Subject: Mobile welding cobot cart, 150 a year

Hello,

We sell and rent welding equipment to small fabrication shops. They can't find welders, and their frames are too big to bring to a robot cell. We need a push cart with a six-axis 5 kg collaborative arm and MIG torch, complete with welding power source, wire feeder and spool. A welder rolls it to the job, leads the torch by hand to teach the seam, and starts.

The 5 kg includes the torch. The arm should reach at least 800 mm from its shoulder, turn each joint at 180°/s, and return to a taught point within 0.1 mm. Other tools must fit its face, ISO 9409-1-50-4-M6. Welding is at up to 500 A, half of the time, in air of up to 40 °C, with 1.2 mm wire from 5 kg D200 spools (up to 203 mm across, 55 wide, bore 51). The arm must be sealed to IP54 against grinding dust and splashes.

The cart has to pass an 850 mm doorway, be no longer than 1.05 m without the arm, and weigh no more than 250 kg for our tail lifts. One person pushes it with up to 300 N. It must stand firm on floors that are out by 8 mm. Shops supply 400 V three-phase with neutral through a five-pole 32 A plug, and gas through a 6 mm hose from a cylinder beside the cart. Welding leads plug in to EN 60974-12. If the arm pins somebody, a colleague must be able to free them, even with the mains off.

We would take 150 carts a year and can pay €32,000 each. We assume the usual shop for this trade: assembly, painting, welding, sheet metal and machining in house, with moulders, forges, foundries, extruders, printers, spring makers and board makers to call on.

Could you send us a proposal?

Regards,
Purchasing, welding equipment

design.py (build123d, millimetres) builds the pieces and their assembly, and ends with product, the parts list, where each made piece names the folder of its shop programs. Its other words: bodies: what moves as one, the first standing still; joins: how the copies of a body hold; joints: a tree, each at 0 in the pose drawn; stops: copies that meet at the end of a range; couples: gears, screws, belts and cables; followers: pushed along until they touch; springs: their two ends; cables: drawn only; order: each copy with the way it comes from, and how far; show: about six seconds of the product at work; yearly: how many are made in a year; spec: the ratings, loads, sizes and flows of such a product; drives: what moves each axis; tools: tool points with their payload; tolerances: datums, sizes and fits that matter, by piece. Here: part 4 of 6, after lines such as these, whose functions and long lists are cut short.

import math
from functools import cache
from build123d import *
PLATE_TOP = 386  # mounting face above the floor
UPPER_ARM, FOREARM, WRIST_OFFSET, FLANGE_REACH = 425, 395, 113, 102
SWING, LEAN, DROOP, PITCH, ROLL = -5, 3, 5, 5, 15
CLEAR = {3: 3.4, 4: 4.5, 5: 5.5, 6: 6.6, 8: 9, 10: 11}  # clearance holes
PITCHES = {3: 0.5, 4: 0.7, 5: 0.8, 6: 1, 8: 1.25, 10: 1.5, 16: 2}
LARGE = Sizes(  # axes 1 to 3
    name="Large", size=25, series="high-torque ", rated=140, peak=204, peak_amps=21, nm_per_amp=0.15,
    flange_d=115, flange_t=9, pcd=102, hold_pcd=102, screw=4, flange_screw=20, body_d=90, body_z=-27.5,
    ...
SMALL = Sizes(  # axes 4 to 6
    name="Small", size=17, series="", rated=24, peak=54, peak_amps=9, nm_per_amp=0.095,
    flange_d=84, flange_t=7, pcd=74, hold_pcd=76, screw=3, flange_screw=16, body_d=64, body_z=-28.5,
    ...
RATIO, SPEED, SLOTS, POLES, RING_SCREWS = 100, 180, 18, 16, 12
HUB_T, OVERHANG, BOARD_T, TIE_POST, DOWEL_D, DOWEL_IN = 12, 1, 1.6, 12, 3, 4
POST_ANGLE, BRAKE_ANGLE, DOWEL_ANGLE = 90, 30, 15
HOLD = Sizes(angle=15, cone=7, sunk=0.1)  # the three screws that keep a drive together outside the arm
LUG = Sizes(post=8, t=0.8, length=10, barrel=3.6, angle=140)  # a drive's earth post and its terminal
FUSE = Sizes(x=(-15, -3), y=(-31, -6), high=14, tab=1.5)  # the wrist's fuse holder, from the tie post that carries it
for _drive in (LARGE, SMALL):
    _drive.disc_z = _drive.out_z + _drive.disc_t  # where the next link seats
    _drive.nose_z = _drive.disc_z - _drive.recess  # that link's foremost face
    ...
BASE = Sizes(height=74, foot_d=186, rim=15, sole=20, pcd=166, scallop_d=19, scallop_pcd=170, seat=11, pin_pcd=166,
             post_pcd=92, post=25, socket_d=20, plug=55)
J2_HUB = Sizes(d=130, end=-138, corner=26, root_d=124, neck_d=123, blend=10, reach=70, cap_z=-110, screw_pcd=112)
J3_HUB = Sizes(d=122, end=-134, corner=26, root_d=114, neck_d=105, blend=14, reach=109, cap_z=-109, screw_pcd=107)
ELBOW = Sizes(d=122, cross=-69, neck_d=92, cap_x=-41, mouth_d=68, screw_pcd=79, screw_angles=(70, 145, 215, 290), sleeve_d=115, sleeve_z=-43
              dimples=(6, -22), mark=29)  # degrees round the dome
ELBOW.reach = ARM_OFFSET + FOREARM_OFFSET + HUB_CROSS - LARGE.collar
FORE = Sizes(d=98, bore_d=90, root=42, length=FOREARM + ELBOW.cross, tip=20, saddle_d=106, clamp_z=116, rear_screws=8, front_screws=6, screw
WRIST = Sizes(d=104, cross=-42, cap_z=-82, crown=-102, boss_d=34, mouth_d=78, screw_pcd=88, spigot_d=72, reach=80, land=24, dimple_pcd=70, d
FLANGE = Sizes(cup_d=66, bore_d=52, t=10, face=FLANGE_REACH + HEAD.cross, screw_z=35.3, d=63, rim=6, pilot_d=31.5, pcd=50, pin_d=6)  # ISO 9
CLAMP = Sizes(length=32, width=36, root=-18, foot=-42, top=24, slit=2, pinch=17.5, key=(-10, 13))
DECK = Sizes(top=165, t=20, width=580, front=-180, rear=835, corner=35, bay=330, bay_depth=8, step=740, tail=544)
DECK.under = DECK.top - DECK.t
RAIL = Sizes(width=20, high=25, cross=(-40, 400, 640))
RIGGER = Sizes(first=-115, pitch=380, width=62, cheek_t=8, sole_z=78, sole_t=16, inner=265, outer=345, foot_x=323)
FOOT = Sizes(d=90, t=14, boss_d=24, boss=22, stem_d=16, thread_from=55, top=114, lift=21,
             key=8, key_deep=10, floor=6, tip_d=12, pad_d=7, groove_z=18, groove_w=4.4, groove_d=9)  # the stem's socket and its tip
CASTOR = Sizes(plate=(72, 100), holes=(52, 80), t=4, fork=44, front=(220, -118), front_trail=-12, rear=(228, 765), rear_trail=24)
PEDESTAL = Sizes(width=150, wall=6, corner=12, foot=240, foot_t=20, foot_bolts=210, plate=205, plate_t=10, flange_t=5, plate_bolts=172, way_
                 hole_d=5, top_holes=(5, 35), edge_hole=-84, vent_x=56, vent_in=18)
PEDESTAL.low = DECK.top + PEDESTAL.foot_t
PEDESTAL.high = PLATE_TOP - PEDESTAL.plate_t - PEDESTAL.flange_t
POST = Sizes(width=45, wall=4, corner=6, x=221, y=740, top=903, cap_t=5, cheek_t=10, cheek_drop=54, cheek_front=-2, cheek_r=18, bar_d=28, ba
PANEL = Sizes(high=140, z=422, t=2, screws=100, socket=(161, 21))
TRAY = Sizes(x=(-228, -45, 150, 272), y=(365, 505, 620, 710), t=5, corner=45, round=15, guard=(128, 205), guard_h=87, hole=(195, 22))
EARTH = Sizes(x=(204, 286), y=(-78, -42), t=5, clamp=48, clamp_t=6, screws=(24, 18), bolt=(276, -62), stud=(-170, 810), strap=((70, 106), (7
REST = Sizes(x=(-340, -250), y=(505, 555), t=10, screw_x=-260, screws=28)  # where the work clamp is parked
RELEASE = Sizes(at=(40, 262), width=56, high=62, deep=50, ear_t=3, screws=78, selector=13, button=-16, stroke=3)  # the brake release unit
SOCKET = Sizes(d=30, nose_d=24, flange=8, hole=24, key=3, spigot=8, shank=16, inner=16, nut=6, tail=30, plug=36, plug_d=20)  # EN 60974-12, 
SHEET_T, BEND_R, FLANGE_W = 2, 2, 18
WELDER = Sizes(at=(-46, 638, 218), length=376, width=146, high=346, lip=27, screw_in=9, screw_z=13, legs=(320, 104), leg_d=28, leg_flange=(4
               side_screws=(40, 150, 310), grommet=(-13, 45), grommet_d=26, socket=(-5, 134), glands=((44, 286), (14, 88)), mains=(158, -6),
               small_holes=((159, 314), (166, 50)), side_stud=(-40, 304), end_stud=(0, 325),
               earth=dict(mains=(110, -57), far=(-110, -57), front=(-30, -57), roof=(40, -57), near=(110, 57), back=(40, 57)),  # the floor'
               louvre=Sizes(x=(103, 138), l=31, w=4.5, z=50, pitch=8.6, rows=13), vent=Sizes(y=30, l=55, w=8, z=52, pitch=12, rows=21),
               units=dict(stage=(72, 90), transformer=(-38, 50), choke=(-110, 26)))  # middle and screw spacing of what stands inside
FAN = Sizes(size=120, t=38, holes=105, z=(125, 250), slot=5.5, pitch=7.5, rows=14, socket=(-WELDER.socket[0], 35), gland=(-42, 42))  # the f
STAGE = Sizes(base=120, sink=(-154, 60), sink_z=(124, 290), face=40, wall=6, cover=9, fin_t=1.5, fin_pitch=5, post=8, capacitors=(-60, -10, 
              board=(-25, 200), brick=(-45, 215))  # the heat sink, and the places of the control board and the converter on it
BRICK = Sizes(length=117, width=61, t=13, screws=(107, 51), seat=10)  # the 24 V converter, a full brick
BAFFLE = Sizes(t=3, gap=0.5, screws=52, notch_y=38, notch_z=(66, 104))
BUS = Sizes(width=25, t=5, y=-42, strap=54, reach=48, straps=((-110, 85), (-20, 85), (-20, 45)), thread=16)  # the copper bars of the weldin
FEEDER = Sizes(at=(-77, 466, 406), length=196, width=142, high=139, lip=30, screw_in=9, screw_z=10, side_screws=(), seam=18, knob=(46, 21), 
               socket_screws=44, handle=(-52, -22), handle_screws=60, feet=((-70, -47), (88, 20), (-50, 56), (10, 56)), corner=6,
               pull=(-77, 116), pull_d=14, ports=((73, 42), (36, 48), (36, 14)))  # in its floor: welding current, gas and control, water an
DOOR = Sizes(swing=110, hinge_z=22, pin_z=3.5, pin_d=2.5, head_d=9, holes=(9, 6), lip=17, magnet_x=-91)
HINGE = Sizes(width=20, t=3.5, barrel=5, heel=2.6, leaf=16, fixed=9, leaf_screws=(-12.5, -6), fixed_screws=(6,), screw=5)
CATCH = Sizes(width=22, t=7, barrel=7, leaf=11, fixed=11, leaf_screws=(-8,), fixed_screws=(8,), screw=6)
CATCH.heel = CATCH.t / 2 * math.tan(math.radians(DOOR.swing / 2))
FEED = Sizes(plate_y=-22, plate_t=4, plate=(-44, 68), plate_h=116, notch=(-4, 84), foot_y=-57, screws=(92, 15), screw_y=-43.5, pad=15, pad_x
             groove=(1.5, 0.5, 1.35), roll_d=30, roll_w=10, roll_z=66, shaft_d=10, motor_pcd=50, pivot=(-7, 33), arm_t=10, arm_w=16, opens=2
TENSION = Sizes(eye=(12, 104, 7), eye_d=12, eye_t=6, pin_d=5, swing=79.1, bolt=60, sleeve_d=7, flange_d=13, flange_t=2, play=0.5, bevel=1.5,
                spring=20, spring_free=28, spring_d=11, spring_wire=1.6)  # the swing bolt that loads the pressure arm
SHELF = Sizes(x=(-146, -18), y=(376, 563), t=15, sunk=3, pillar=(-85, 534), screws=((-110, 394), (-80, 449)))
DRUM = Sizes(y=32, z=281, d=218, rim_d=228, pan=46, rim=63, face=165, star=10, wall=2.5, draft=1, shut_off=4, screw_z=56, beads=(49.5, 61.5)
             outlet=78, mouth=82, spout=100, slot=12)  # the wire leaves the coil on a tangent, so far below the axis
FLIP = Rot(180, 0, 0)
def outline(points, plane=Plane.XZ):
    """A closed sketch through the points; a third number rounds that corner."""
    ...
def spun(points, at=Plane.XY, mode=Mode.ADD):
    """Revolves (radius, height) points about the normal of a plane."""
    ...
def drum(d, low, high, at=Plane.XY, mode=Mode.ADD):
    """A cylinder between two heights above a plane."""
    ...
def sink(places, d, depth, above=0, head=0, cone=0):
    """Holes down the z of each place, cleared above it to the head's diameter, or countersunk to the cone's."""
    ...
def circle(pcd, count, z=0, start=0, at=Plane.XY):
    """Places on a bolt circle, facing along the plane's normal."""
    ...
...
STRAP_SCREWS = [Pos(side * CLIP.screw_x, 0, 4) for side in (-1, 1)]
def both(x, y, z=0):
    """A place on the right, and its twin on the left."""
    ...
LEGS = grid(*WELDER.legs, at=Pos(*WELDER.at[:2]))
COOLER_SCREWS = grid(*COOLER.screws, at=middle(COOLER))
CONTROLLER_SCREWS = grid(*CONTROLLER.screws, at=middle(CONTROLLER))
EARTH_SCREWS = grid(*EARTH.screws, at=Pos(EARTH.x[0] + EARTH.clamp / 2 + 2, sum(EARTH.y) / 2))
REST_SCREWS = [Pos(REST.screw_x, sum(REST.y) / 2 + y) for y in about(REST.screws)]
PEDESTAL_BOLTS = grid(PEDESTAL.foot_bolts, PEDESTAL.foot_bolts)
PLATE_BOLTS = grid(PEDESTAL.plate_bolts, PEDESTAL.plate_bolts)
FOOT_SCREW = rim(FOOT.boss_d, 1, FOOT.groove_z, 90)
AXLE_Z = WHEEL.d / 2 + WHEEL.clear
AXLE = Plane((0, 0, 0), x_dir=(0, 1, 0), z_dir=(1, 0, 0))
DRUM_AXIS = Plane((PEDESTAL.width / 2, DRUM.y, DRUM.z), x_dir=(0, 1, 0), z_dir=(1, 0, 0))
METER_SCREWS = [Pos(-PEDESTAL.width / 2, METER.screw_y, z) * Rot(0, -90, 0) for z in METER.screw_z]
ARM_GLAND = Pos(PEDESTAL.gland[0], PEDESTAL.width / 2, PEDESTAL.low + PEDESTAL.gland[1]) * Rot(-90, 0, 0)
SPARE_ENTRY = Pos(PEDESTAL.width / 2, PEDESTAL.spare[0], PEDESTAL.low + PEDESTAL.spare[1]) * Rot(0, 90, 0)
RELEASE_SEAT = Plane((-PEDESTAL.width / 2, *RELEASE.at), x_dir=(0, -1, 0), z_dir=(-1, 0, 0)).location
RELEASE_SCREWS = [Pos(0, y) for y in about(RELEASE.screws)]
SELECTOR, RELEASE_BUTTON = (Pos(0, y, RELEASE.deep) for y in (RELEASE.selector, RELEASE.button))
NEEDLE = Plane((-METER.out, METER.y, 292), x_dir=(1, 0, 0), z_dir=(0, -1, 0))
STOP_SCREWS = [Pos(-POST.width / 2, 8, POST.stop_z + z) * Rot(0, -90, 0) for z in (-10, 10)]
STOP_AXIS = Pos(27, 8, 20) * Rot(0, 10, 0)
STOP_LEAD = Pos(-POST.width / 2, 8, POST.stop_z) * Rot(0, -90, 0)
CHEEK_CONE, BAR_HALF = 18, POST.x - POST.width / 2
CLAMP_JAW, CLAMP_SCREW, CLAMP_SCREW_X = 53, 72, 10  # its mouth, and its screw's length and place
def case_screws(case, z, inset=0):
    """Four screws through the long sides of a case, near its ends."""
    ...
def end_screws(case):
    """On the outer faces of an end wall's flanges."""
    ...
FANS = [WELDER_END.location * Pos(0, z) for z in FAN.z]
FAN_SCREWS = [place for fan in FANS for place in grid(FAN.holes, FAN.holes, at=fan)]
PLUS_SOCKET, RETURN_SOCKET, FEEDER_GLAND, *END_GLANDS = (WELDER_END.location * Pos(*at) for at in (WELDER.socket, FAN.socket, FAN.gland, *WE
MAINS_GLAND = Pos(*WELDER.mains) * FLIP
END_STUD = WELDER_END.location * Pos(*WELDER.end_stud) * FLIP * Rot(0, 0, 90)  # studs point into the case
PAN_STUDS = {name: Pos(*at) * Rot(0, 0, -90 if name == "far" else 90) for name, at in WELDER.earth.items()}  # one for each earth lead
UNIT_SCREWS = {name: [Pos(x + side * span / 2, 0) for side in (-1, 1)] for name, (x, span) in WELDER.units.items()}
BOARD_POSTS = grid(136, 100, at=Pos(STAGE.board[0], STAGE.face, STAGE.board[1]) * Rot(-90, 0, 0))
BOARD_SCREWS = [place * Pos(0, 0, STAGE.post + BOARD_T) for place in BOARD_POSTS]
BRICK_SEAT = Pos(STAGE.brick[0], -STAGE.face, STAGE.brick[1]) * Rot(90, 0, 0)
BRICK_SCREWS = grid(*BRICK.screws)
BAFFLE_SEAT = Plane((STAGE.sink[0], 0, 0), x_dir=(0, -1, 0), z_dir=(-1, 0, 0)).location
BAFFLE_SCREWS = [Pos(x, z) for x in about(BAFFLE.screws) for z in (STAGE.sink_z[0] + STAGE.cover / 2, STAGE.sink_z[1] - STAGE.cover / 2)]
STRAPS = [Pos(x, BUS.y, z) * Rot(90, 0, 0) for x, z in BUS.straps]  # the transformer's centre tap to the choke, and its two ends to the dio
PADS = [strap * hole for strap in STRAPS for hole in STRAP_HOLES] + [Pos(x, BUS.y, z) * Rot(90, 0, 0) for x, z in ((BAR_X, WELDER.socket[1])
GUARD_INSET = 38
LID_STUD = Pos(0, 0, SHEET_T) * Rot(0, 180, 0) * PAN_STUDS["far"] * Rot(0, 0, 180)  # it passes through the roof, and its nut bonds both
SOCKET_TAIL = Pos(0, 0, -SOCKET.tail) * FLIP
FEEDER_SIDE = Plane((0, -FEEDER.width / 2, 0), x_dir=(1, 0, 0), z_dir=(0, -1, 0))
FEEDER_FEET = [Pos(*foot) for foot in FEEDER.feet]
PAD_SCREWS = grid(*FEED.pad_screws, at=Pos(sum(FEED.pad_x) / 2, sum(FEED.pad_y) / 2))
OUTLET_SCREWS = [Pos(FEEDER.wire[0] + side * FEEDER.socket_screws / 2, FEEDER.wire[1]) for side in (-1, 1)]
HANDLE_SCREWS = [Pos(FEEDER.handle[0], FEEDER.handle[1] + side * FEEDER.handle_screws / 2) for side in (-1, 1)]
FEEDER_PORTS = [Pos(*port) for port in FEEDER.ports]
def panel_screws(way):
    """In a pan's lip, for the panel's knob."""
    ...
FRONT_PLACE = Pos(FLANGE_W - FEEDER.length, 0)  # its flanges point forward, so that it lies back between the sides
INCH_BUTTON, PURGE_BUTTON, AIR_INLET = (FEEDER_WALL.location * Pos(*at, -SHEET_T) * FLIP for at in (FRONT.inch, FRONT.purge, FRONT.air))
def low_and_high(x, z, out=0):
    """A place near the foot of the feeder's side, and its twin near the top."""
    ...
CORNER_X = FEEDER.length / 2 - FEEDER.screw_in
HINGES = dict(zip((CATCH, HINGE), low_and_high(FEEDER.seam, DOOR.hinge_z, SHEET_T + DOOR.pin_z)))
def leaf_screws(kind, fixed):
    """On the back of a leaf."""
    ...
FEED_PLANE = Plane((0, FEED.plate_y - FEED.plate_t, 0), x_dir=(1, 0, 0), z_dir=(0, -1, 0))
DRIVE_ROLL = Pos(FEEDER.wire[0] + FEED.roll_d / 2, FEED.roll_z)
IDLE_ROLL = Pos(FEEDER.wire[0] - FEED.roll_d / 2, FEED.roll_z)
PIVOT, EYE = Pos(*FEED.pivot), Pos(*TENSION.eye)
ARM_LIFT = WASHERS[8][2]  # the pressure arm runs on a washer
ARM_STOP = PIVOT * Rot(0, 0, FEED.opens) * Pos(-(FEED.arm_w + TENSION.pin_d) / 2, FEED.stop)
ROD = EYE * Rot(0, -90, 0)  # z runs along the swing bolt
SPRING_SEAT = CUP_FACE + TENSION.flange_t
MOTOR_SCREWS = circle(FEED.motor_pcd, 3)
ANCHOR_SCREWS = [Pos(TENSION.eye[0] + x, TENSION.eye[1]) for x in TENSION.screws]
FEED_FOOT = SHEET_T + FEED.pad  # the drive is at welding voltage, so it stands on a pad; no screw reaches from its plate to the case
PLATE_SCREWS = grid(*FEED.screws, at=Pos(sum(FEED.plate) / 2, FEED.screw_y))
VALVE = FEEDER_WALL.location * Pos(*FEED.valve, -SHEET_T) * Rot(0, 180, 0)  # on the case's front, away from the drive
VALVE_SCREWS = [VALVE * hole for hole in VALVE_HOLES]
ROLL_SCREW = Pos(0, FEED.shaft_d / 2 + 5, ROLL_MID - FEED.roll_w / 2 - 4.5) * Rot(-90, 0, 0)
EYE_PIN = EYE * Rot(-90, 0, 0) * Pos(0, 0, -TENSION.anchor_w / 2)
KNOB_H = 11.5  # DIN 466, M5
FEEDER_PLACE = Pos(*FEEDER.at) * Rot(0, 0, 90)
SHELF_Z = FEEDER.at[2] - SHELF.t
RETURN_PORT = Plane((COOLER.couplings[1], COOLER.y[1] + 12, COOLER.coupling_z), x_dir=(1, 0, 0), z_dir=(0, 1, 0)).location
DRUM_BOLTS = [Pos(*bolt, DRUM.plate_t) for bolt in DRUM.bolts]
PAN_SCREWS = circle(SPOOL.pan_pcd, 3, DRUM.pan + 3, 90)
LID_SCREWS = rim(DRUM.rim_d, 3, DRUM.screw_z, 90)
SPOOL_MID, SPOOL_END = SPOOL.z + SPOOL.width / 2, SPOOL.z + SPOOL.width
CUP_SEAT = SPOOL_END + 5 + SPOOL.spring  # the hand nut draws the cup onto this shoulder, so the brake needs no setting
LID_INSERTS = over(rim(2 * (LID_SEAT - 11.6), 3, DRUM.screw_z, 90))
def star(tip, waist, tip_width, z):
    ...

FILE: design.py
@cache
def drum_lid_shell():
    w, low, face, top = DRUM.wall, DRUM.pan + 6, DRUM.face, DRUM.face + DRUM.star
    r = DRUM.d / 2 - (face - low) * math.tan(math.radians(DRUM.draft))
    with BuildPart() as lid:
        spun([(DRUM.d / 2, low), (r - 0.1, top - 0.6), (r - 0.7, top), (r - 2.4, top), (r - 2.8, face + 1.2), (r - 4, face), (0, face), (0, face - w), (r - w, face - w, 1.5), (DRUM.d / 2 - w, low)])
        loft([star(r - 5, 66, 8, face), star(r - 6, 52, 2.5, top)])
        loft([star(r - 7.5, 66, 7, face - w), star(r - 8.5, 53, 1.8, top - w - 0.5)], mode=Mode.SUBTRACT)
        drum(86, top - 1, top, mode=Mode.SUBTRACT)
        sink(circle(2 * r - 20, 4, face), 4, 0.5)
        for place in circle(0, DRUM.ribs, 0, 180 / DRUM.ribs):  # fine ribs
            loft([place * outline([(at - 1, -1.5), (at + high, -0.6), (at + high, 0.6), (at - 1, 1.5)], Plane.XY.offset(z)) for at, high, z in ((DRUM.d / 2, 0.25, low), (r, 0.9, face))])
    return lid.part


def lid_slot():
    """Lets the lid come off over the wire; its flanks lean for the mould"""
    top, narrow = SPOOL_MID + 6, DRUM.slot / 2 - 1.5
    wide = narrow + (top - DRUM.pan) * math.tan(math.radians(DRUM.shut_off))
    with BuildPart() as slot:
        extrude(outline([(-DRUM.outlet - wide, DRUM.pan), (-DRUM.outlet + wide, DRUM.pan), (-DRUM.outlet + narrow, top, 3), (-DRUM.outlet - narrow, top, 3)], Plane.YZ), DRUM.spout, dir=(1, 0, 0))
    return slot.part


def make_drum_lid():
    with BuildPart() as lid:
        add(drum_lid_shell())
        sink(LID_SCREWS, CLEAR[3], 10)
        add(lid_slot(), mode=Mode.SUBTRACT)
    return lid.part


# ================================================================ where each copy goes, in the order of assembly
PLACES, BODIES, JOINS, JOINTS, COUPLES, DRIVES, STOPS, SPRINGS, ORDER, WHERE = {}, {"frame": []}, [], [], [], [], [], [], [], {}
FOLLOWERS, BONDS = [], {}


def xyz(point):
    return [round(v, 3) for v in (point.position if isinstance(point, Location) else point)]


def toward(place, way=(0, 0, 1)):
    """A direction of a place, in the product's coordinates."""
    return [round(v, 6) for v in (place * Pos(*way)).position - place.position]


def copy(piece, body, place):
    PLACES.setdefault(piece, []).append(place)
    name = f"{piece}-{len(PLACES[piece])}"
    BODIES.setdefault(body, []).append(name)
    WHERE[name] = place
    return name


def step(steps, names, way, travel):
    steps.append({"put": names, "from": way, "travel": travel} if steps and not all("group" in s for s in steps) else {"put": names})
    return names


def fit(steps, piece, body, place, way=(0, 0, 1), travel=40, join=None):
    """One copy, which comes from a direction of its own place; join: (other copy, kind)."""
    name = step(steps, [copy(piece, body, place)], toward(place, way), travel)[0]
    if join:
        JOINS.append([name, *join])
    return name


def fasten(steps, piece, body, at, places, travel=30):
    """Screws and their like, each along its own z; those that point the same way go in one step."""
    ways = {}
    for place in places:
        ways.setdefault(tuple(round(v, 4) + 0 for v in toward(at * place)), []).append(copy(piece, body, at * place))
    for names in ways.values():
        step(steps, names, toward(WHERE[names[0]]), travel)
    return [name for names in ways.values() for name in names]


def press_in(steps, piece, holder, at, places, body="frame", travel=10):
    JOINS.extend([name, holder, "press"] for name in fasten(steps, piece, body, at, places, travel))


def clinch(steps, sheet, at, places):
    """Clinch nuts behind the places, which lie on a sheet's outer face."""
    press_in(steps, "Clinch nut M4", sheet, at, over(raised(places, -SHEET_T)))


def unit(steps, parts, place, way=(0, 0, 1), travel=40):
    """The parts of one bought unit, as (piece, body) or (piece, body, place)."""
    return step(steps, [copy(part[0], part[1], part[2] if len(part) > 2 else place) for part in parts], toward(place, way), travel)


def mount(steps, name, built, place, way=(0, 0, 1), travel=60):
    """Puts in what was built aside."""
    steps.append({"group": name, "steps": built})
    step(steps, ["@" + name], toward(place, way), travel)


def hinge(name, on, moves, place, **more):
    JOINTS.append({"name": name, "type": "hinge", "on": on, "moves": moves, "at": xyz(place), "axis": toward(place), **more})


def slide(name, on, moves, place, **more):
    hinge(name, on, moves, place, **more, type="slide")


BELOW, HOME, TOP, UNDER = (0, 0, -1), Pos(), Pos(0, 0, DECK.top), Pos(0, 0, DECK.under)
PARKED = TOP * Pos(REST.x[0], sum(REST.y) / 2, REST.t)


# ---- the cart
def weld_cart(steps):
    deck, rail_z = fit(steps, "Deck", "frame", UNDER), DECK.under - RAIL.high
    rails = [fit(steps, "Side rail", "frame", place, BELOW, join=(deck, "weld")) for place in both((DECK.width - RAIL.width) / 2, 0, rail_z)]
    for y in RAIL.cross:
        fit(steps, "Cross rail", "frame", Pos(0, y, rail_z), BELOW, join=(deck, "weld"))
    for place in both(*CASTOR.front, DECK.under - DECK.t):
        fit(steps, "Castor pad", "frame", place, BELOW, join=(deck, "weld"))
    soles = []
    for rail, turn in zip(rails, (0, 180)):
        for k in range(3):
            at = Pos(0, RIGGER.first + k * RIGGER.pitch) * Rot(0, 0, turn)
            cheeks = [fit(steps, "Outrigger cheek", "frame", at * Pos(0, y) * Rot(90, 0, 0), (1, 0, 0), 60, (rail, "weld")) for y in (RIGGER.width / 2, RIGGER.cheek_t - RIGGER.width / 2)]
            soles.append(fit(steps, "Outrigger sole", "frame", at * Pos(RIGGER.foot_x, 0, RIGGER.sole_z), BELOW))
            JOINS.extend([soles[-1], cheek, "weld"] for cheek in cheeks)
    for piece, cheek, place, x in zip(("Right post", "Left post"), ("Handle cheek", "Left handle cheek"), both(POST.x, POST.y), (BAR_HALF, -BAR_HALF - POST.cheek_t)):
        post = fit(steps, piece, "frame", place, join=(deck, "weld"))
        cap = fit(steps, "Post cap", "frame", place * Pos(0, 0, POST.top), join=(post, "weld"))
        JOINS.append([fit(steps, cheek, "frame", Pos(x, POST.y, POST.top + POST.cap_t) * AXLE.location, (1, 0, 0), join=(cap, "weld")), post, "weld"])
    return soles


def fit_feet_and_castors(steps, soles):
    for k, sole in enumerate(soles, 1):
        body, disc, at, built = f"foot {k}", f"foot disc {k}", WHERE[sole] * Pos(0, 0, -RIGGER.sole_z), []
        fit(built, "Foot disc", disc, at)
        fit(built, "Foot stem", body, at)
        fasten(built, "Set screw M4x6", disc, at, raised(FOOT_SCREW, (FOOT.groove_d - FOOT.boss_d) / 2 + 6.3), 10)
        mount(steps, body, built, at, BELOW, 50)
        nut = fit(steps, "Lock nut M16", body, at * Pos(0, 0, RIGGER.sole_z + RIGGER.sole_t))
        JOINTS.append({"name": body, "type": "screw", "on": "frame", "moves": body, "at": xyz(at), "axis": [0, 0, 1], "pitch": PITCHES[FOOT.stem_d],
                       "range": [0, 360 * FOOT.lift / PITCHES[FOOT.stem_d]], "holds_by": [nut, sole]})  # it also goes 10 further down, which lifts and levels the cart
        hinge(disc, body, disc, at)
    for k, at in enumerate(both(*CASTOR.front, DECK.under - DECK.t) + both(*CASTOR.rear, DECK.under), 1):
        swivels, wheel, fork = k > 2, f"wheel {k}", f"castor {k}"
        axle = at * Pos(0, CASTOR.rear_trail if swivels else CASTOR.front_trail, AXLE_Z - at.position.Z) * AXLE.location
        frame = [("Swivel castor plate", "frame"), ("Swivel castor fork", fork)] if swivels else [("Fixed castor fork", "frame")]
        kind = "Swivel" if swivels else "Fixed"
        unit(steps, frame + [(f"{kind} castor wheel", wheel, axle), (f"{kind} castor tyre", wheel, axle)], at, BELOW)
        for hole in grid(*CASTOR.holes, -CASTOR.t):
            through = swivels and hole.position.Y > 0
            screw = copy("Screw M8x35" if through else "Screw M8x20", "frame", at * hole * FLIP)
            steps.append({"put": [screw], "path": [[0, 0, -36], [0, math.copysign(30, hole.position.Y), 0], [0, 0, -100]]})
            if through:
                fit(steps, "Nut M8", "frame", at * hole * Pos(0, 0, CASTOR.t + DECK.t), travel=15)
        if swivels:
            hinge(fork, "frame", fork, at)
        hinge(wheel, fork if swivels else "frame", wheel, axle)


def fit_handle(steps):
    bar = Pos(0, POST.bar_y, POST.bar_z) * AXLE.location
    built = []
    grip = fit(built, "Handle bar", "frame", bar)
    for turn in (HOME, FLIP):
        fit(built, "Handle collar", "frame", bar * turn * Pos(0, 0, BAR_HALF - POST.collar), travel=12, join=(grip, "glue"))
    mount(steps, "handle bar", built, bar, (0, 1, 0))
    fasten(steps, "Flat screw M8x25", "frame", bar, [turn * Pos(0, 0, BAR_HALF + POST.cheek_t) for turn in (HOME, FLIP)])
    panel = Pos(0, POST.y + POST.width / 2 + PANEL.t, PANEL.z) * Rot(90, 0, 0)
    fit(steps, "Handle panel", "frame", panel, BELOW)
    fasten(steps, "Button screw M4x6", "frame", panel, over(grid(2 * POST.x, PANEL.screws)))
    glands(steps, panel * Pos(*PANEL.socket, PANEL.t), PANEL.t, "Pendant socket")
    fit(steps, "Lead grommet", "frame", Pos(POST.x, POST.y) * STOP_LEAD * Pos(0, 0, -POST.wall), travel=15)
    box = Pos(POST.x + POST.width / 2, POST.y, POST.stop_z)
    parts = unit(steps, [("Stop box", "frame"), ("Stop collar", "frame", box * STOP_AXIS), ("Stop button", "stop button", box * STOP_AXIS)], box, (1, 0, 0))
    fasten(steps, "Screw M4x55", "frame", Pos(POST.x, POST.y), STOP_SCREWS, 60)
    slide("stop", "frame", "stop button", box * STOP_AXIS, range=[-4, 0], holds_by=parts[1:])


def glands(steps, at, wall, piece="Cable gland", nut="Gland nut"):
    fit(steps, piece, "frame", at)
    fit(steps, nut, "frame", at * Pos(0, 0, -wall) * FLIP, travel=12)


def fit_welding_socket(steps, at):
    """The nut draws the two insulating shells onto the sheet."""
    unit(steps, [(piece, "frame") for piece in ("Welding socket", "Socket contact", "Welding plug")], at)
    fit(steps, "Socket insulator", "frame", at, BELOW, 30)
    fit(steps, "Socket nut", "frame", at * Pos(0, 0, -SOCKET.inner) * FLIP, travel=16)


def bond(steps, name, at, wall=SHEET_T):
    """One earth terminal and its toothed nut on a stud; the seat is masked from the powder."""
    BONDS[name] = at * Pos(0, 0, wall)
    fit(steps, "Earth terminal", "frame", BONDS[name], travel=12)
    fit(steps, "Earth nut", "frame", BONDS[name] * Pos(0, 0, 1), travel=12)


def earth_screw(steps, name, at):
    """One earth terminal under a screw and its spring washer, on a masked seat."""
    BONDS[name] = at
    fit(steps, "Earth terminal", "frame", at)
    fit(steps, "Spring washer M6", "frame", at * Pos(0, 0, 1), travel=12)
    fasten(steps, "Button screw M6x16", "frame", at, [Pos(0, 0, 1 + SPRING_WASHERS[6][2])])


def earth_stud(steps, panel, at):
    fit(steps, "Clinch stud M6x12", "frame", at, BELOW, 14, (panel, "press"))


def bolt_down(steps, d, length, at, places):
    """Screws on washers."""
    fasten(steps, f"Washer M{d}", "frame", at, places, 10)
    fasten(steps, f"Screw M{d}x{length}", "frame", at, raised(places, WASHERS[d][2]), length + 5)


def fit_pedestal(steps):
    p, built = PEDESTAL, []
    foot = fit(built, "Pedestal foot", "frame", TOP)
    column = fit(built, "Pedestal tube", "frame", HOME, join=(foot, "weld"))
    fit(built, "Pedestal flange", "frame", Pos(0, 0, p.high), join=(column, "weld"))
    mount(steps, "pedestal", built, HOME)
    bolt_down(steps, 10, 35, Pos(0, 0, p.low), PEDESTAL_BOLTS)
    plate_name = fit(steps, "Arm plate", "frame", Pos(0, 0, PLATE_TOP - p.plate_t))
    bolt_down(steps, 10, 30, Pos(0, 0, PLATE_TOP), PLATE_BOLTS)
    fasten(steps, "Nut M10", "frame", Pos(0, 0, p.high), over(PLATE_BOLTS))
    press_in(steps, "Dowel 6x12", plate_name, Pos(0, 0, PLATE_TOP - 6), BASE_PINS[:1])
    press_in(steps, "Diamond pin", plate_name, Pos(0, 0, PLATE_TOP), BASE_PINS[1:])
    fit(steps, "Arm gland", "frame", ARM_GLAND)
    fit(steps, "Blind gland", "frame", SPARE_ENTRY)
    meter, *_, knob = unit(steps, [("Flowmeter", "frame"), ("Flowmeter cap", "frame"), ("Gas inlet", "frame"), ("Gas valve", "gas valve")], Pos(-p.width / 2, 0), (-1, 0, 0))
    hinge("gas valve", "frame", "gas valve", WHERE[meter] * NEEDLE.location, range=[-720, 720], holds_by=[meter, knob])  # the needle's fine thread lies inside it
    fasten(steps, "Screw M5x10", "frame", HOME, raised(METER_SCREWS, 4))
    box, selector, button = unit(steps, [("Release box", "frame"), ("Release selector", "release selector", RELEASE_SEAT * SELECTOR),
                                         ("Release button", "release button", RELEASE_SEAT * RELEASE_BUTTON)], RELEASE_SEAT)
    fasten(steps, "Screw M5x10", "frame", RELEASE_SEAT, raised(RELEASE_SCREWS, RELEASE.ear_t))
    hinge("release selector", "frame", "release selector", WHERE[selector], range=[-270, 0], holds_by=[box, selector])
    slide("release button", "frame", "release button", WHERE[button], range=[-RELEASE.stroke, 0], holds_by=[box, button])
    fit(steps, "Earth bar", "frame", TOP)
    fit(steps, "Earth clamp", "frame", TOP * Pos(0, 0, EARTH.t))
    fasten(steps, "Button screw M6x25", "frame", TOP, raised(EARTH_SCREWS, EARTH.t + EARTH.clamp_t))
    bolt_down(steps, 8, 20, TOP, [Pos(*EARTH.bolt, EARTH.t)])
    fit(steps, "Clamp rest", "frame", TOP)
    fasten(steps, "Button screw M6x25", "frame", TOP, raised(REST_SCREWS, REST.t))
    unit(steps, [("Work clamp", "frame"), ("Work clamp screw", "frame", PARKED * Pos(CLAMP_SCREW_X, 0, -REST.t))], PARKED, (-1, 0, 0))
    earth_screw(steps, "deck", TOP * Pos(*EARTH.stud))
    earth_screw(steps, "pedestal", Pos(*EARTH.strap[0], p.low) * Rot(0, 0, 180))
    earth_screw(steps, "deck strap", TOP * Pos(*EARTH.strap[1]))


def fit_drum(steps):
    at, built = DRUM_AXIS.location, []
    bracket = fit(built, "Drum plate", "frame", at)
    fit(built, "Spool spindle", "frame", at, join=(bracket, "weld"))
    mount(steps, "spool bracket", built, at)
    fasten(steps, "Button screw M6x16", "frame", at, DRUM_BOLTS)
    built = []
    pan = fit(built, "Drum pan", "frame", at)
    press_in(built, "Insert M3x6", pan, at, LID_INSERTS)  # they are melted in
    mount(steps, "drum pan", built, at, travel=130)
    fasten(steps, "Button screw M4x10", "frame", at, PAN_SCREWS)
    washer = fit(steps, "Brake washer", "frame", at, travel=120, join=("Spool spindle-1", "glue"))
    hub = fit(steps, "Spool hub", "spool", at, travel=120)
    unit(steps, [("Spool", "spool"), ("Wire coil", "spool")], at, travel=110)
    fit(steps, "Spool retainer", "frame", at, travel=60)
    fit(steps, "Spool spring", "frame", at * Pos(0, 0, SPOOL_END + 5), travel=50)
    fit(steps, "Spring cup", "frame", at * Pos(0, 0, CUP_SEAT))
    fit(steps, "Spool nut", "frame", at * Pos(0, 0, CUP_SEAT + 2.5))
    fit(steps, "Drum lid", "frame", at, travel=140)
    fasten(steps, "Lid screw", "frame", at, LID_SCREWS, 18)
    hinge("spool", "frame", "spool", at, holds_by=[washer, hub])


def build_welder_ends(near, far):
    """The louvred end and the fans' wall, each with its fittings."""
    walls = [], []
    for wall, name, piece, at, socket, turn, entries in zip(walls, ("near", "far"), ("Welder end", "Welder fan wall"), (near, far), (PLUS_SOCKET, RETURN_SOCKET), (180, 0), (END_GLANDS, [FEEDER_GLAND])):
        panel, tail = fit(wall, piece, "frame", at), at * socket * SOCKET_TAIL * Rot(0, 0, turn)
        clinch(wall, panel, at, end_screws(WELDER))
        earth_stud(wall, panel, at * END_STUD)
        bond(wall, name, at * END_STUD)
        fit_welding_socket(wall, at * socket)
        fit(wall, "Socket bar", "frame", tail)
        bolt_down(wall, 10, 20, tail, [Pos(0, 0, BUS.t)])
        for entry in entries:
            glands(wall, at * entry, SHEET_T)
    for fan in FANS:
        fit(walls[1], "Fan", "frame", far * fan * Pos(0, 0, -SHEET_T), BELOW)
    fasten(walls[1], "Button screw M4x45", "frame", far, FAN_SCREWS, 50)
    fasten(walls[1], "Nut M4", "frame", far, over(raised(FAN_SCREWS, -SHEET_T - FAN.t)), 10)
    return walls


def fit_welder(steps):
    w, at, built = WELDER, Pos(*WELDER.at), []
    ends, roof = (at, at * Rot(0, 0, 180)), at * Pos(0, 0, w.high)
    insets = case_screws(w, w.screw_z, GUARD_INSET)
    clinch(built, fit(built, "Welder floor", "frame", at), at, insets)
    glands(built, at * MAINS_GLAND, SHEET_T, "Mains gland", "Mains gland nut")
    for name, stud in PAN_STUDS.items():
        fit(built, "Screw M6x10", "frame", at * stud * FLIP)
        bond(built, f"floor {name}", at * stud)
    step(built, [copy("Welder leg", "frame", TOP * Pos(0, 0, TRAY.t) * leg) for leg in LEGS], BELOW, 20)
    fasten(built, "Screw M8x16", "frame", Pos(0, 0, w.at[2] + SHEET_T), LEGS)
    inside = {name: at * Pos(x, 0, SHEET_T) for name, (x, _) in w.units.items()}
    stage, core = inside["stage"], []
    fit(core, "Power stage", "frame", stage)
    fasten(core, f"Standoff M3x{STAGE.post}", "frame", stage, BOARD_POSTS)
    fit(core, "Welder control board", "frame", stage, (0, 1, 0))
    fasten(core, "Screw M3x6", "frame", stage, BOARD_SCREWS)
    fit(core, "Converter", "frame", stage * BRICK_SEAT)
    fasten(core, "Screw M3x16", "frame", stage * BRICK_SEAT, raised(BRICK_SCREWS, BRICK.seat))
    fit(core, "Baffle", "frame", stage * BAFFLE_SEAT)
    fasten(core, "Button screw M4x10", "frame", stage * BAFFLE_SEAT, raised(BAFFLE_SCREWS, BAFFLE.t))
    fit(built, "Transformer", "frame", inside["transformer"])
    mount(built, "power stage", core, stage, travel=130)
    fit(built, "Choke", "frame", inside["choke"])
    fasten(built, "Screw M6x10", "frame", at, over([place for places in UNIT_SCREWS.values() for place in places]))
    for k, (end, wall) in enumerate(zip(ends, build_welder_ends(*ends)), 1):
        mount(built, f"welder end {k}", wall, end, (1, 0, 0))
        for turn in (HOME, FLIP):
            fit(built, "Corner guard", "frame", end * Pos(0, 0, w.screw_z) * turn, (1, 0, 0), 70)
    fasten(built, "Bus strap", "frame", at, STRAPS)
    bolt_down(built, 8, 20, at, raised(PADS, BUS.t))
    guard_screws = raised(case_screws(w, w.screw_z) + insets, w.guard_t - 2.5)
    fasten(built, "Button screw M4x10", "frame", at, guard_screws)
    top, lid, upturned = [], [], roof * Rot(0, 180, 0)
    clinch(top, fit(top, "Welder roof", "frame", upturned), upturned, insets + over(grid(*w.lid_screws)))
    earth_stud(lid, fit(lid, "Welder lid", "frame", roof), roof * LID_STUD)
    mount(top, "welder lid", lid, roof)
    fasten(top, "Button screw M4x6", "frame", roof, grid(*w.lid_screws, SHEET_T))
    bond(top, "roof", roof * LID_STUD, 2 * SHEET_T)
    mount(built, "welder roof", top, roof, travel=40)
    for end in ends:
        fit(built, "Welder handle", "frame", end * Pos(0, 0, w.high - w.screw_z), (1, 0, 0), 70)
    for name, y, over_face in (("front", SHEET_T - w.width / 2, HOME), ("back", w.width / 2, Pos(0, 0, SHEET_T) * Rot(0, 180, 0))):
        side, panel = at * Pos(0, y) * Rot(90, 0, 0), []
        stud, grommet = side * Pos(*w.side_stud) * over_face * Pos(0, 0, SHEET_T) * Rot(0, 180, 0), side * Pos(*w.grommet) * over_face
        earth_stud(panel, fit(panel, "Welder side", "frame", side), stud)
        bond(panel, name, stud)
        mount(built, f"welder {name}", panel, grommet, travel=40)
        fit(built, "Blind grommet", "frame", grommet, travel=15)
    fasten(built, "Button screw M4x10", "frame", roof * FLIP, guard_screws)
    fasten(built, "Button screw M4x6", "frame", at, [place for z in w.side_screws for place in case_screws(w, z)])
    fit(steps, "Welder tray", "frame", TOP)
    mount(steps, "welder", built, at)
    fasten(steps, "Screw M8x40", "frame", UNDER, over(LEGS), 45)


def build_wire_drive():
    """To thread the wire, the door is opened, the swing bolt is flicked out of the pressure arm, and the arm is laid back on its pin."""
    t, at, built, tension = TENSION, FEEDER_PLACE, [], []
    face = at * FEED_PLANE.location
    bracket = fit(built, "Feed plate", "frame", at)
    motor = unit(built, [("Feed motor", "frame"), ("Feed motor shaft", "feed roll")], face * DRIVE_ROLL * Pos(0, 0, -FEED.plate_t), BELOW)
    fasten(built, "Button screw M4x10", "frame", face * DRIVE_ROLL, MOTOR_SCREWS)
    fit(built, "Wire guide", "frame", at * Pos(*FEEDER.wire, FEED_FOOT), BELOW, 55)
    fit(built, "Nut M8", "frame", at * Pos(*FEEDER.wire, FEED_FOOT + FEED.plate_t), travel=50)
    fit(built, "Feed pad", "frame", at * Pos(0, 0, SHEET_T), BELOW)
    bolt_down(built, 5, 16, at * Pos(0, 0, FEED_FOOT + FEED.plate_t), PLATE_SCREWS)
    roll = fit(built, "Drive roll", "feed roll", face * DRIVE_ROLL)
    fasten(built, "Set screw M4x6", "feed roll", face * DRIVE_ROLL, [ROLL_SCREW], 10)
    pin = fit(built, "Dowel 5x12", "frame", face * ARM_STOP * Pos(0, 0, -FEED.plate_t), join=(bracket, "press"))
    fit(built, "Washer M8", "frame", face * PIVOT)
    arm = fit(built, "Pressure arm", "pressure arm", face * Pos(0, 0, ARM_LIFT))
    fit(built, "Pivot screw", "frame", face * PIVOT)
    fit(built, "Lock nut M6", "frame", face * PIVOT * Pos(0, 0, -FEED.plate_t) * FLIP, travel=10)
    idler = unit(built, [("Pressure roll stud", "pressure arm"), ("Pressure roll", "pressure roll")], face * IDLE_ROLL)[1]
    anchor = fit(tension, "Rod anchor", "frame", face)
    bolt = fit(tension, "Swing bolt", "swing bolt", face * ROD)
    fit(tension, "Dowel 5x20", "frame", face * EYE_PIN, travel=25, join=(anchor, "press"))
    cup = fit(tension, "Pressure cup", "pressure cup", face * ROD, travel=60)
    spring = fit(tension, "Pressure spring", "swing bolt", face * ROD * Pos(0, 0, SPRING_SEAT))
    fit(tension, "Pressure knob", "swing bolt", face * ROD * Pos(0, 0, SPRING_SEAT + t.spring + KNOB_H) * FLIP, BELOW, 15)
    mount(built, "swing bolt", tension, face, travel=30)
    fasten(built, "Button screw M4x16", "frame", face, raised(ANCHOR_SCREWS, t.anchor_t))
    hinge("wire feed", "frame", "feed roll", face * DRIVE_ROLL)
    hinge("swing bolt", "frame", "swing bolt", face * EYE_PIN, range=[0, t.swing], holds_by=[cup, arm], after={"door": DOOR.swing})
    slide("pressure cup", "swing bolt", "pressure cup", face * ROD, range=[-t.play, t.play])
    hinge("pressure arm", "frame", "pressure arm", face * PIVOT, range=[0, FEED.opens], holds_by=[cup, arm], after={"door": DOOR.swing, "swing bolt": t.swing})
    hinge("pressure roll", "pressure arm", "pressure roll", face * IDLE_ROLL)
    FOLLOWERS.append({"joint": "pressure cup", "between": [cup, arm], "toward": -1})
    SPRINGS.append({"copy": spring, "from": ["pressure cup", xyz(WHERE[spring])], "to": ["swing bolt", xyz(WHERE[spring] * Pos(0, 0, t.spring))]})
    STOPS.extend([{"joint": "pressure arm", "at": 0, "between": [idler, roll]},  # the wire lifts the roll 0.3 off this stop, and drives it
                  {"joint": "pressure arm", "at": FEED.opens, "between": [arm, pin]}, {"joint": "pressure cup", "at": -t.play, "between": [cup, bolt]}])
    COUPLES.append({"follows": "pressure roll", "drive": "wire feed", "between": [idler, roll], "friction": True})
    DRIVES.append({"joint": "wire feed", "by": motor, "rated": 2, "peak": 5, "speed": 1400})
    return built

def fit_feeder_side(steps, side):
    """The panel and the door are joined by hinge and catch on the bench, and go on as one."""
    built = []
    fit(built, "Feeder panel", "frame", side)
    door = fit(built, "Feeder door", "door", side, (-1, 0, 0), 20)
    for name, kind in (("Hinge", HINGE), ("Catch", CATCH)):
        at = side * HINGES[kind]
        leaves = unit(built, [(f"{name} door leaf", "door"), (f"{name} fixed leaf", "frame")], at)
        for body in ("door", "frame"):
            fasten(built, f"Screw M3x{kind.screw}", body, at, raised(leaf_screws(kind, body == "frame"), SHEET_T))
    mount(steps, "feeder side", built, side)
    fasten(steps, "Button screw M4x8", "frame", side, low_and_high(CORNER_X, FEEDER.screw_z, SHEET_T))
    fasten(steps, "Door knob", "frame", side, low_and_high(*FEEDER.knob, SHEET_T))
    hinge("door", "frame", "door", side * HINGES[CATCH] * Rot(-90, 0, 0), range=[0, DOOR.swing], holds_by=["Door magnet-1", door])
    STOPS.append({"joint": "door", "at": DOOR.swing, "between": leaves})


def build_feeder_front(side):
    at, wall = FEEDER_PLACE * FRONT_PLACE, []
    sheet = fit(wall, "Feeder front", "frame", at)
    clinch(wall, sheet, at, end_screws(FEEDER))
    fit(wall, "Gas solenoid", "frame", at * VALVE * Pos(0, 0, -SHEET_T), BELOW)
    fasten(wall, "Button screw M4x8", "frame", at, VALVE_SCREWS)
    for piece, place in (("Inch button", INCH_BUTTON), ("Purge button", PURGE_BUTTON), ("Air coupling", AIR_INLET)):
        glands(wall, at * place, SHEET_T, piece, "Panel nut")
    fit(wall, "Door magnet", "frame", side * Pos(DOOR.magnet_x, FEEDER.high / 2, -SHEET_T), join=(sheet, "glue"))
    return wall


def fit_feeder(steps):
    f, at, built = FEEDER, FEEDER_PLACE, []
    side = at * FEEDER_SIDE.location
    fit(steps, "Cooler", "frame", TOP)
    fit(steps, "Flow switch", "frame", TOP * RETURN_PORT, travel=15)
    fit(steps, "Controller", "frame", TOP, (0, 1, 0), 200)
    fasten(steps, "Screw M6x30", "frame", UNDER, over(COOLER_SCREWS + CONTROLLER_SCREWS), 35)
    fit(steps, "Feeder pillar", "frame", TOP * Pos(*SHELF.pillar, TRAY.t))
    fasten(steps, "Screw M8x40", "frame", UNDER, [Pos(*SHELF.pillar) * FLIP], 45)
    fit(steps, "Feeder shelf", "frame", Pos(0, 0, SHELF_Z))
    fasten(steps, "Flat screw M6x20", "frame", Pos(0, 0, f.at[2] - SHELF.sunk), [Pos(*place) for place in (*SHELF.screws, SHELF.pillar)])
    clinch(built, fit(built, "Feeder floor", "frame", at), at, panel_screws(1))
    fit_welding_socket(built, at * FEEDER_PORTS[0] * FLIP)
    for port in FEEDER_PORTS[1:]:
        glands(built, at * port * FLIP, SHEET_T)
    mount(built, "wire drive", build_wire_drive(), at)
    fasten(built, "Screw M5x12", "frame", at, over(PAD_SCREWS))
    mount(steps, "feeder", built, at)
    fasten(steps, "Screw M5x12", "frame", at, raised(FEEDER_FEET, SHEET_T))
    wall = []
    clinch(wall, fit(wall, "Feeder end", "frame", at), at, end_screws(f))
    mount(steps, "feeder end", wall, at, travel=40)
    mount(steps, "feeder front", build_feeder_front(side), at, (-1, 0, 0), 80)
    top, lid = at * Pos(0, 0, f.high), []
    roof = fit(lid, "Feeder roof", "frame", top * Rot(0, 180, 0))
    clinch(lid, roof, WHERE[roof], panel_screws(-1))
    clinch(lid, roof, top, OUTLET_SCREWS)
    fit(lid, "Feeder handle", "frame", top * Pos(*f.handle))
    fasten(lid, "Button screw M4x10", "frame", top * Pos(0, 0, -SHEET_T), over(HANDLE_SCREWS))
    outlet = fit(lid, "Torch socket", "frame", top * Pos(*f.wire), travel=70)
    fasten(lid, "Button screw M4x8", "frame", top, raised(OUTLET_SCREWS, 3))
    mount(steps, "feeder roof", lid, at, travel=70)
    STOPS.append({"joint": "swing bolt", "at": TENSION.swing, "between": ["Pressure cup-1", outlet]})
    back = at * Rot(0, 0, 180) * FEEDER_SIDE.location
    fit(steps, "Feeder back", "frame", back, travel=10)
    fasten(steps, "Button screw M4x8", "frame", back, low_and_high(-CORNER_X, f.screw_z, SHEET_T) + low_and_high(CORNER_X, f.screw_z, SHEET_T))
    fasten(steps, "Button screw M4x6", "frame", side, low_and_high(-CORNER_X, f.screw_z))
    fit_feeder_side(steps, side)


# ---- the arm's frames
AT_BASE = Pos(0, 0, PLATE_TOP)
AT_SOCKET = AT_BASE * BASE_FLOOR.offset(BASE.post + SHEET_T).location
OUT_1 = AT_BASE * BASE_DRIVE.location
AT_SHOULDER = OUT_1 * Rot(0, 0, -SWING)
OUT_2 = AT_SHOULDER * SHOULDER_DRIVE.location
AT_J2 = OUT_2 * Rot(0, 0, 180 - LEAN)
AT_ARM = AT_J2 * HUB_BRANCH.location
AT_J3 = AT_J2 * Pos(UPPER_ARM, 0, 0) * Rot(0, 0, 180)
OUT_3 = AT_J3 * Rot(0, 0, LEAN + DROOP - 90)
AT_ELBOW = OUT_3 * ELBOW_DRIVE.location.inverse()
AT_WRIST = AT_ELBOW * FORE_SADDLE.location * Pos(0, 0, -WRIST.cross)
OUT_5 = AT_WRIST * Rot(0, 0, 180 - PITCH)
AT_HEAD = OUT_5 * HEAD_DRIVE.location.inverse()
OUT_6 = AT_HEAD * Rot(0, 0, -ROLL)
AT_FLANGE = OUT_6 * Pos(0, 0, FLANGE.face)
AT_TORCH = AT_FLANGE * TORCH_AXIS
# The controller's zones keep the forearm and the torch off the deck, the handle and the upper arm, keep the arm off the cart when axis 1 has turned it round or axis 3 has folded it back,
# and bar the moves that would pull the torch hose taut. Axis 2 leans back only so far that the elbow stays well above the feeder
AXES = {
    "J1": (LARGE, "shoulder", AT_SHOULDER, "frame", OUT_1, (SWING - 175, SWING + 175)),
    "J2": (LARGE, "upper arm", AT_J2, "shoulder", OUT_2, (LEAN - 63, LEAN + 175)),
    "J3": (LARGE, "upper arm", AT_J3, "elbow", OUT_3, (-160 - (90 + LEAN + DROOP), 160 - (90 + LEAN + DROOP))),
    "J4": (SMALL, "elbow", AT_ELBOW, "forearm", AT_ELBOW, (-175, 175)),
    "J5": (SMALL, "forearm", AT_WRIST, "head", OUT_5, (PITCH - 175, PITCH + 175)),
    "J6": (SMALL, "head", AT_HEAD, "flange", OUT_6, (ROLL - 175, ROLL + 175))}
HOLDS_THE_MOVING_LINK = ("J1", "J2")


def build_drive(axis):
    """One drive, built and run in aside."""
    m, host, at, link, out, travel = AXES[axis]
    rotor, n, built, can, hollow, board = f"{axis} rotor", m.name, [], [], [], []
    case, output, wave = unit(built, [(f"{n} reducer", host), (f"{n} reducer output", link, out), (f"{n} wave generator", rotor)], at)
    shaft = fit(built, f"{n} rotor shaft", rotor, at, BELOW)
    fasten(built, "Screw M3x16", rotor, at, over(circle(m.input_pcd, 6, m.input_z - HUB_T)))
    magnets = fit(built, f"{n} rotor", rotor, at, BELOW, 70, (shaft, "glue"))
    inner = unit(built, [(f"{n} bearing inner", rotor), (f"{n} bearing outer", host)], at * Pos(0, 0, bearing_z(m)), BELOW)[0]
    shell = fit(can, f"{n} motor can", host, at)
    stator = unit(can, [(f"{n} stator", host), (f"{n} windings", host)], at, travel=70)[0]
    mount(built, f"{axis} stator", can, at, BELOW, 100)
    fasten(built, "Flat screw M3x8", host, at, raised(holding_screws(m), -HOLD.sunk))
    fit(built, f"{n} wave washer", host, at * Pos(0, 0, m.can_z), BELOW)
    square = unit(built, [(f"{n} brake", host), (f"{n} brake disc", rotor), (f"{n} brake hub", rotor)], at, BELOW)[2]
    fasten(built, f"Screw M3x{m.brake_t + 4}", host, at, over(circle(m.brake_pcd, 3, m.can_z - m.brake_t, BRAKE_ANGLE)))
    encoder, behind = [], at * Pos(0, 0, m.ring_z)
    hub = fit(encoder, f"{n} encoder hub", rotor, behind)
    fit(encoder, f"{n} motor encoder ring", rotor, behind, BELOW, 15, (hub, "glue"))
    steady = unit(encoder, [(f"{n} tube bearing outer", rotor), (f"{n} tube bearing inner", link)], behind, BELOW, 15)[0]
    mount(built, f"{axis} encoder hub", encoder, at, BELOW, 20)
    fasten(built, f"Standoff M3x{m.post}", host, at, over(circle(m.post_pcd, 3, m.can_z, POST_ANGLE)))
    plate_name = fit(hollow, f"{n} output disc", link, out)
    fit(hollow, f"{n} cable tube", link, out, BELOW, 15, (plate_name, "glue"))
    fit(hollow, "Small diamond pin", link, circle(m.out_pcd, 1, m.out_z, DOWEL_ANGLE, Plane(out))[0] * FLIP, join=(plate_name, "press"))
    mount(built, f"{axis} cable tube", hollow, at, travel=140)
    pcb = fit(board, f"{n} drive board", host, at * Pos(0, 0, m.board_z) * FLIP)
    fit(board, f"{n} motor encoder reader", host, at * Pos(0, 0, m.board_z), join=(pcb, "solder"))
    fit(board, f"{n} output encoder reader", host, at * Pos(0, 0, m.rear_z) * FLIP, join=(pcb, "solder"))
    mount(built, f"{axis} board", board, at, BELOW, 30)
    fixings, ring, lug = board_fixings(m), at * Pos(0, 0, m.tube_z), earth_lugs(m)[0]
    fasten(built, f"Standoff M3x{TIE_POST}", host, at, fixings[:2])  # the leads that twist are tied to these; the ties are left out
    fasten(built, f"Standoff M3x{LUG.post}", host, at, fixings[2:])
    fit(built, "Arm terminal", host, at * lug, travel=12)
    fit(built, "Spring washer M3", host, at * lug * Pos(0, 0, LUG.t), travel=12)
    fasten(built, "Screw M3x6", host, at, raised([lug], LUG.t + SPRING_WASHERS[3][2]))
    fit(built, f"{n} output encoder ring", link, ring, BELOW, 15)
    fasten(built, "Set screw M3x6", link, ring, raised(ring_screw(m), 6 - (m.ring_d - m.tube_d) / 2), 10)
    if axis == "J3":
        fit(built, "Fuse holder", host, at * FUSE_SEAT, travel=25)
        fasten(built, "Screw M3x6", host, at * FUSE_SEAT, [Pos(0, 0, FUSE.tab)])
    JOINS.extend([[stator, shell, "glue"], [inner, shaft, "press"], [square, shaft, "glue"], [hub, shaft, "press"], [steady, hub, "glue"]])
    carried = axis in HOLDS_THE_MOVING_LINK
    hinge(axis, link if carried else host, host if carried else link, at, range=list(travel), holds_by=[case, output])  # the brake locks the reducer between them
    hinge(rotor, host, rotor, at)
    COUPLES.append({"follows": rotor, "drive": axis, "ratio": RATIO if carried else -RATIO, "between": [wave, case if carried else output], "unit": True})
    DRIVES.append({"joint": axis, "by": [stator, magnets], "rated": m.rated, "peak": m.peak, "speed": SPEED, "brake": True})
    return built


def fit_drive(steps, axis, housing, ring=None):
    m, host, at = AXES[axis][:3]
    mount(steps, f"{axis} drive", build_drive(axis), at, travel=115)
    fasten(steps, f"Screw M{m.screw}x{m.flange_screw}", host, at, circle(m.pcd, RING_SCREWS, m.flange_t))
    if ring:
        fit(steps, ring, host, at, join=(housing, "glue"))


def screw_to_output(steps, axis):
    m, _, _, link, out, _ = AXES[axis]
    if m.thrust_t:
        fit(steps, "Thrust ring", link, out * Pos(0, 0, m.head_z), travel=20)
    fasten(steps, f"Screw M{m.out_thread}x{m.out_screw}", link, out, circle(m.out_pcd, RING_SCREWS, m.head_z + m.thrust_t), 130 if axis == "J5" else m.out_screw + 1)


def fit_cap(steps, piece, body, at, seat, screws):
    fit(steps, f"{piece} gasket", body, at * seat.location)
    step(steps, [copy(piece, body, at)], toward(at * seat.location), 40)
    fasten(steps, "Screw M3x8", body, at, raised(screws, CAP_LIFT))


def fit_clip(steps, piece, body, at, d, across=None):
    fit(steps, piece, body, at)
    fasten(steps, "Screw M3x8", body, at, raised(clip_screws(HOME, d), 3), 40)
    if across is not None:
        fit(steps, "Hose strap", body, at * clip_eye(d, across))
        fasten(steps, "Tapping screw 2.9x13", body, at * clip_eye(d, across), STRAP_SCREWS)


def fit_base_socket(steps):
    built = []
    fasten(steps, f"Standoff M3x{BASE.post}", "frame", AT_BASE * BASE_FLOOR.location, BASE_POSTS)
    fit(built, "Socket plate", "frame", AT_SOCKET * Pos(0, 0, -SHEET_T))
    glands(built, AT_SOCKET, SHEET_T, "Base socket", "Base socket nut")
    mount(steps, "base socket", built, AT_SOCKET)
    fasten(steps, "Screw M3x6", "frame", AT_SOCKET, BASE_POSTS)
    fit(steps, "Base plug", "frame", AT_SOCKET)


def build_arm():
    """Each housing is screwed to the output before it, through its cap's opening, and then takes its own drive.
    So drives 2, 3 and 5 are changed with the drive in the housing on their output drawn out first."""
    steps = []
    hub = fit(steps, "J2 housing", "upper arm", AT_J2)
    fit(steps, "Dowel 6x12", "upper arm", AT_ARM * ARM_PIN * Pos(0, 0, -6), join=(hub, "press"))
    fit(steps, "Upper arm", "upper arm", AT_ARM)
    fasten(steps, "Screw M5x20", "upper arm", AT_ARM, ARM_SCREWS)
    fit_drive(steps, "J2", hub, "J2 seam ring")
    hub = fit(steps, "J3 housing", "upper arm", AT_J3, (-1, 0, 0))
    fasten(steps, "Flat screw M4x10", "upper arm", AT_J3, SPIGOT_SCREWS)
    fit_drive(steps, "J3", hub, "J3 seam ring")

    def join_link(axis, piece, at, collar):
        link, out, built = *AXES[axis][3:5], []
        name = fit(built, piece, link, at)
        if collar:
            fit(built, collar, link, out, BELOW, 10, (name, "glue"))
            mount(steps, f"{axis} link", built, out, travel=35)
        else:
            step(steps, [name], toward(out), 30)
        screw_to_output(steps, axis)
        return name

    fit_drive(steps, "J1", join_link("J2", "Shoulder housing", AT_SHOULDER, "J2 collar"))
    fit(steps, "Shoulder seal", "shoulder", AT_SHOULDER, (-1, 0, 0), 70, ("Shoulder housing-1", "glue"))
    fit(steps, "Shoulder cover", "shoulder", AT_SHOULDER, (-1, 0, 0), 70)
    fasten(steps, "Screw M3x12", "shoulder", AT_SHOULDER, raised(COVER_SCREWS, COVER_LIFT))
    fasten(steps, "Screw M3x8", "shoulder", AT_SHOULDER, raised(CROWN_SCREWS, CAP_LIFT))
    fit(steps, "J1 seam ring", "shoulder", AT_SHOULDER, join=("Shoulder housing-1", "glue"))
    join_link("J1", "Base", AT_BASE, "J1 collar")
    fit_base_socket(steps)
    elbow = join_link("J3", "Elbow housing", AT_ELBOW, "J3 collar")
    fit_drive(steps, "J4", elbow)
    fit_cap(steps, "Elbow cap", "elbow", AT_ELBOW, ELBOW_SEAT, ELBOW_SCREWS)
    fit(steps, "Elbow sleeve", "elbow", AT_ELBOW, travel=75, join=(elbow, "glue"))
    fit(steps, "Wrist seam ring", "elbow", AT_ELBOW, join=(elbow, "glue"))
    join_link("J4", "Forearm root", AT_ELBOW, "Wrist collar")
    fit(steps, "Forearm", "forearm", AT_ELBOW)
    fasten(steps, "Flat screw M4x10", "forearm", AT_ELBOW, rim(FORE.d, FORE.rear_screws, ROOT_Z, 22.5))
    wrist = fit(steps, "Wrist housing", "forearm", AT_WRIST, (-1, 0, 0), 70)
    for place in FRONT_SCREWS:
        fasten(steps, "Flat screw M4x16" if abs(place.position.Y) < 1 else "Flat screw M4x20", "forearm", AT_ELBOW, [place])
    fit_drive(steps, "J5", wrist, "Wrist seam ring")
    fit_drive(steps, "J6", join_link("J5", "Head housing", AT_HEAD, "Wrist collar"))
    join_link("J6", "Flange cup", OUT_6, None)
    flange = fit(steps, "Tool flange", "flange", AT_FLANGE)
    fasten(steps, "Flat screw M3x12", "flange", OUT_6, rim(FLANGE.cup_d, 6, FLANGE.screw_z))
    built = []
    nose = fit(built, "Nose", "head", AT_HEAD)
    fit(built, "Nose seal", "head", AT_HEAD, BELOW, join=(nose, "glue"))
    mount(steps, "nose", built, AT_HEAD)
    fasten(steps, "Set screw M3x3", "head", AT_HEAD, NOSE_SCREWS, 8)
    fit(steps, "Dowel 6x12", "flange", AT_FLANGE * circle(FLANGE.pcd, 1, -6)[0], join=(flange, "press"))
    fit_cap(steps, "J2 cap", "upper arm", AT_J2, hub_seat(J2_HUB), hub_screws(J2_HUB))
    fit_cap(steps, "J3 cap", "upper arm", AT_J3, hub_seat(J3_HUB), hub_screws(J3_HUB))
    fit_cap(steps, "Wrist cap", "forearm", AT_WRIST, WRIST_SEAT, WRIST_SCREWS)
    for seat in HEAD_SEATS:
        fit_cap(steps, "Head lid", "head", AT_HEAD * seat.location, Plane.XY, HEAD_SCREWS)
    fit_clip(steps, "Elbow hose clip", "elbow", AT_ELBOW * ELBOW_CLIP, ELBOW.d, True)
    fit_clip(steps, "Forearm hose clip", "forearm", AT_ELBOW * FORE_CLIPS[0], FORE.d, False)
    fit_clip(steps, "Spare clip foot", "forearm", AT_ELBOW * FORE_CLIPS[1], FORE.d)
    return steps


def fit_torch(steps):
    built = []
    press_in(built, "Dowel 3x8", fit(built, "Torch mount", "flange", AT_FLANGE), AT_FLANGE, raised(FOOT_PINS, -DOWEL_IN), "flange")
    fit(built, "Torch bracket", "flange", AT_FLANGE)
    fasten(built, "Screw M5x20", "flange", AT_FLANGE, FOOT_SCREWS)
    mount(steps, "torch holder", built, AT_FLANGE)
    fasten(steps, "Screw M6x16", "flange", AT_FLANGE, MOUNT_SCREWS, 18)
    clamp = fit(steps, "Torch clamp", "flange", AT_TORCH, (0, 1, 0))
    press_in(steps, "Dowel 4x35", clamp, AT_TORCH, raised(FORK_PINS, 0.5 - CLAMP.width), "flange", 40)
    press_in(steps, "Dowel 3x8", clamp, AT_TORCH, raised(over([KEY_PIN]), -DOWEL_IN), "flange")
    fasten(steps, "Screw M5x35", "flange", AT_TORCH, FORK_SCREWS, 40)
    body = unit(steps, [(piece, "flange") for piece in ("Torch body", "Torch button", "Torch tail")], AT_TORCH, BELOW, 50)[0]
    fasten(steps, "Screw M5x20", "flange", AT_TORCH, [PINCH_SCREW])
    unit(steps, [("Torch neck", "flange")] + [(piece, "flange", AT_TORCH * NOZZLE) for piece in ("Insulator", "Nozzle", "Contact tip")], AT_TORCH, travel=20)
    JOINS.append([body, clamp, "clamp"])


fit_feet_and_castors(ORDER, weld_cart(ORDER))
fit_handle(ORDER)
fit_pedestal(ORDER)
mount(ORDER, "arm", build_arm(), AT_BASE, travel=40)
for bolt in BASE_BOLTS:  # on masked seats, so that they also bond the base to the pedestal
    ORDER.append({"put": [copy("Spring washer M8", "frame", AT_BASE * bolt)], "path": [[0, 0, 10], toward(bolt, (60, 0, 0))]})
    ORDER.append({"put": [copy("Screw M8x25", "frame", AT_BASE * bolt * Pos(0, 0, SPRING_WASHERS[8][2]))], "path": [[0, 0, 29], toward(bolt, (60, 0, 0))]})
fit_welder(ORDER)
fit_feeder(ORDER)
fit_drum(ORDER)
fit_torch(ORDER)


# ================================================================ cables and hoses
def run(body, at, *points):
    """Points on a body, in one of its frames; a second triple gives the direction there."""
    return [(body, (at * Pos(*p[:3])).position, Vector(toward(at, p[3:])) if len(p) > 3 else None) for p in points]


def backward(points):
    return [(body, p, way and -way) for body, p, way in reversed(points)]


def cable(d, finish, points):
    spots = [p for _, p, _ in points]
    legs = [(b - a).normalized() for a, b in zip(spots, spots[1:])]
    ways = [way or before + after for (_, _, way), before, after in zip(points, legs[:1] + legs, legs + legs[-1:])]
    return {"d": d, "finish": finish, "through": [[body, xyz(p), xyz(way.normalized())] for (body, p, _), way in zip(points, ways)]}
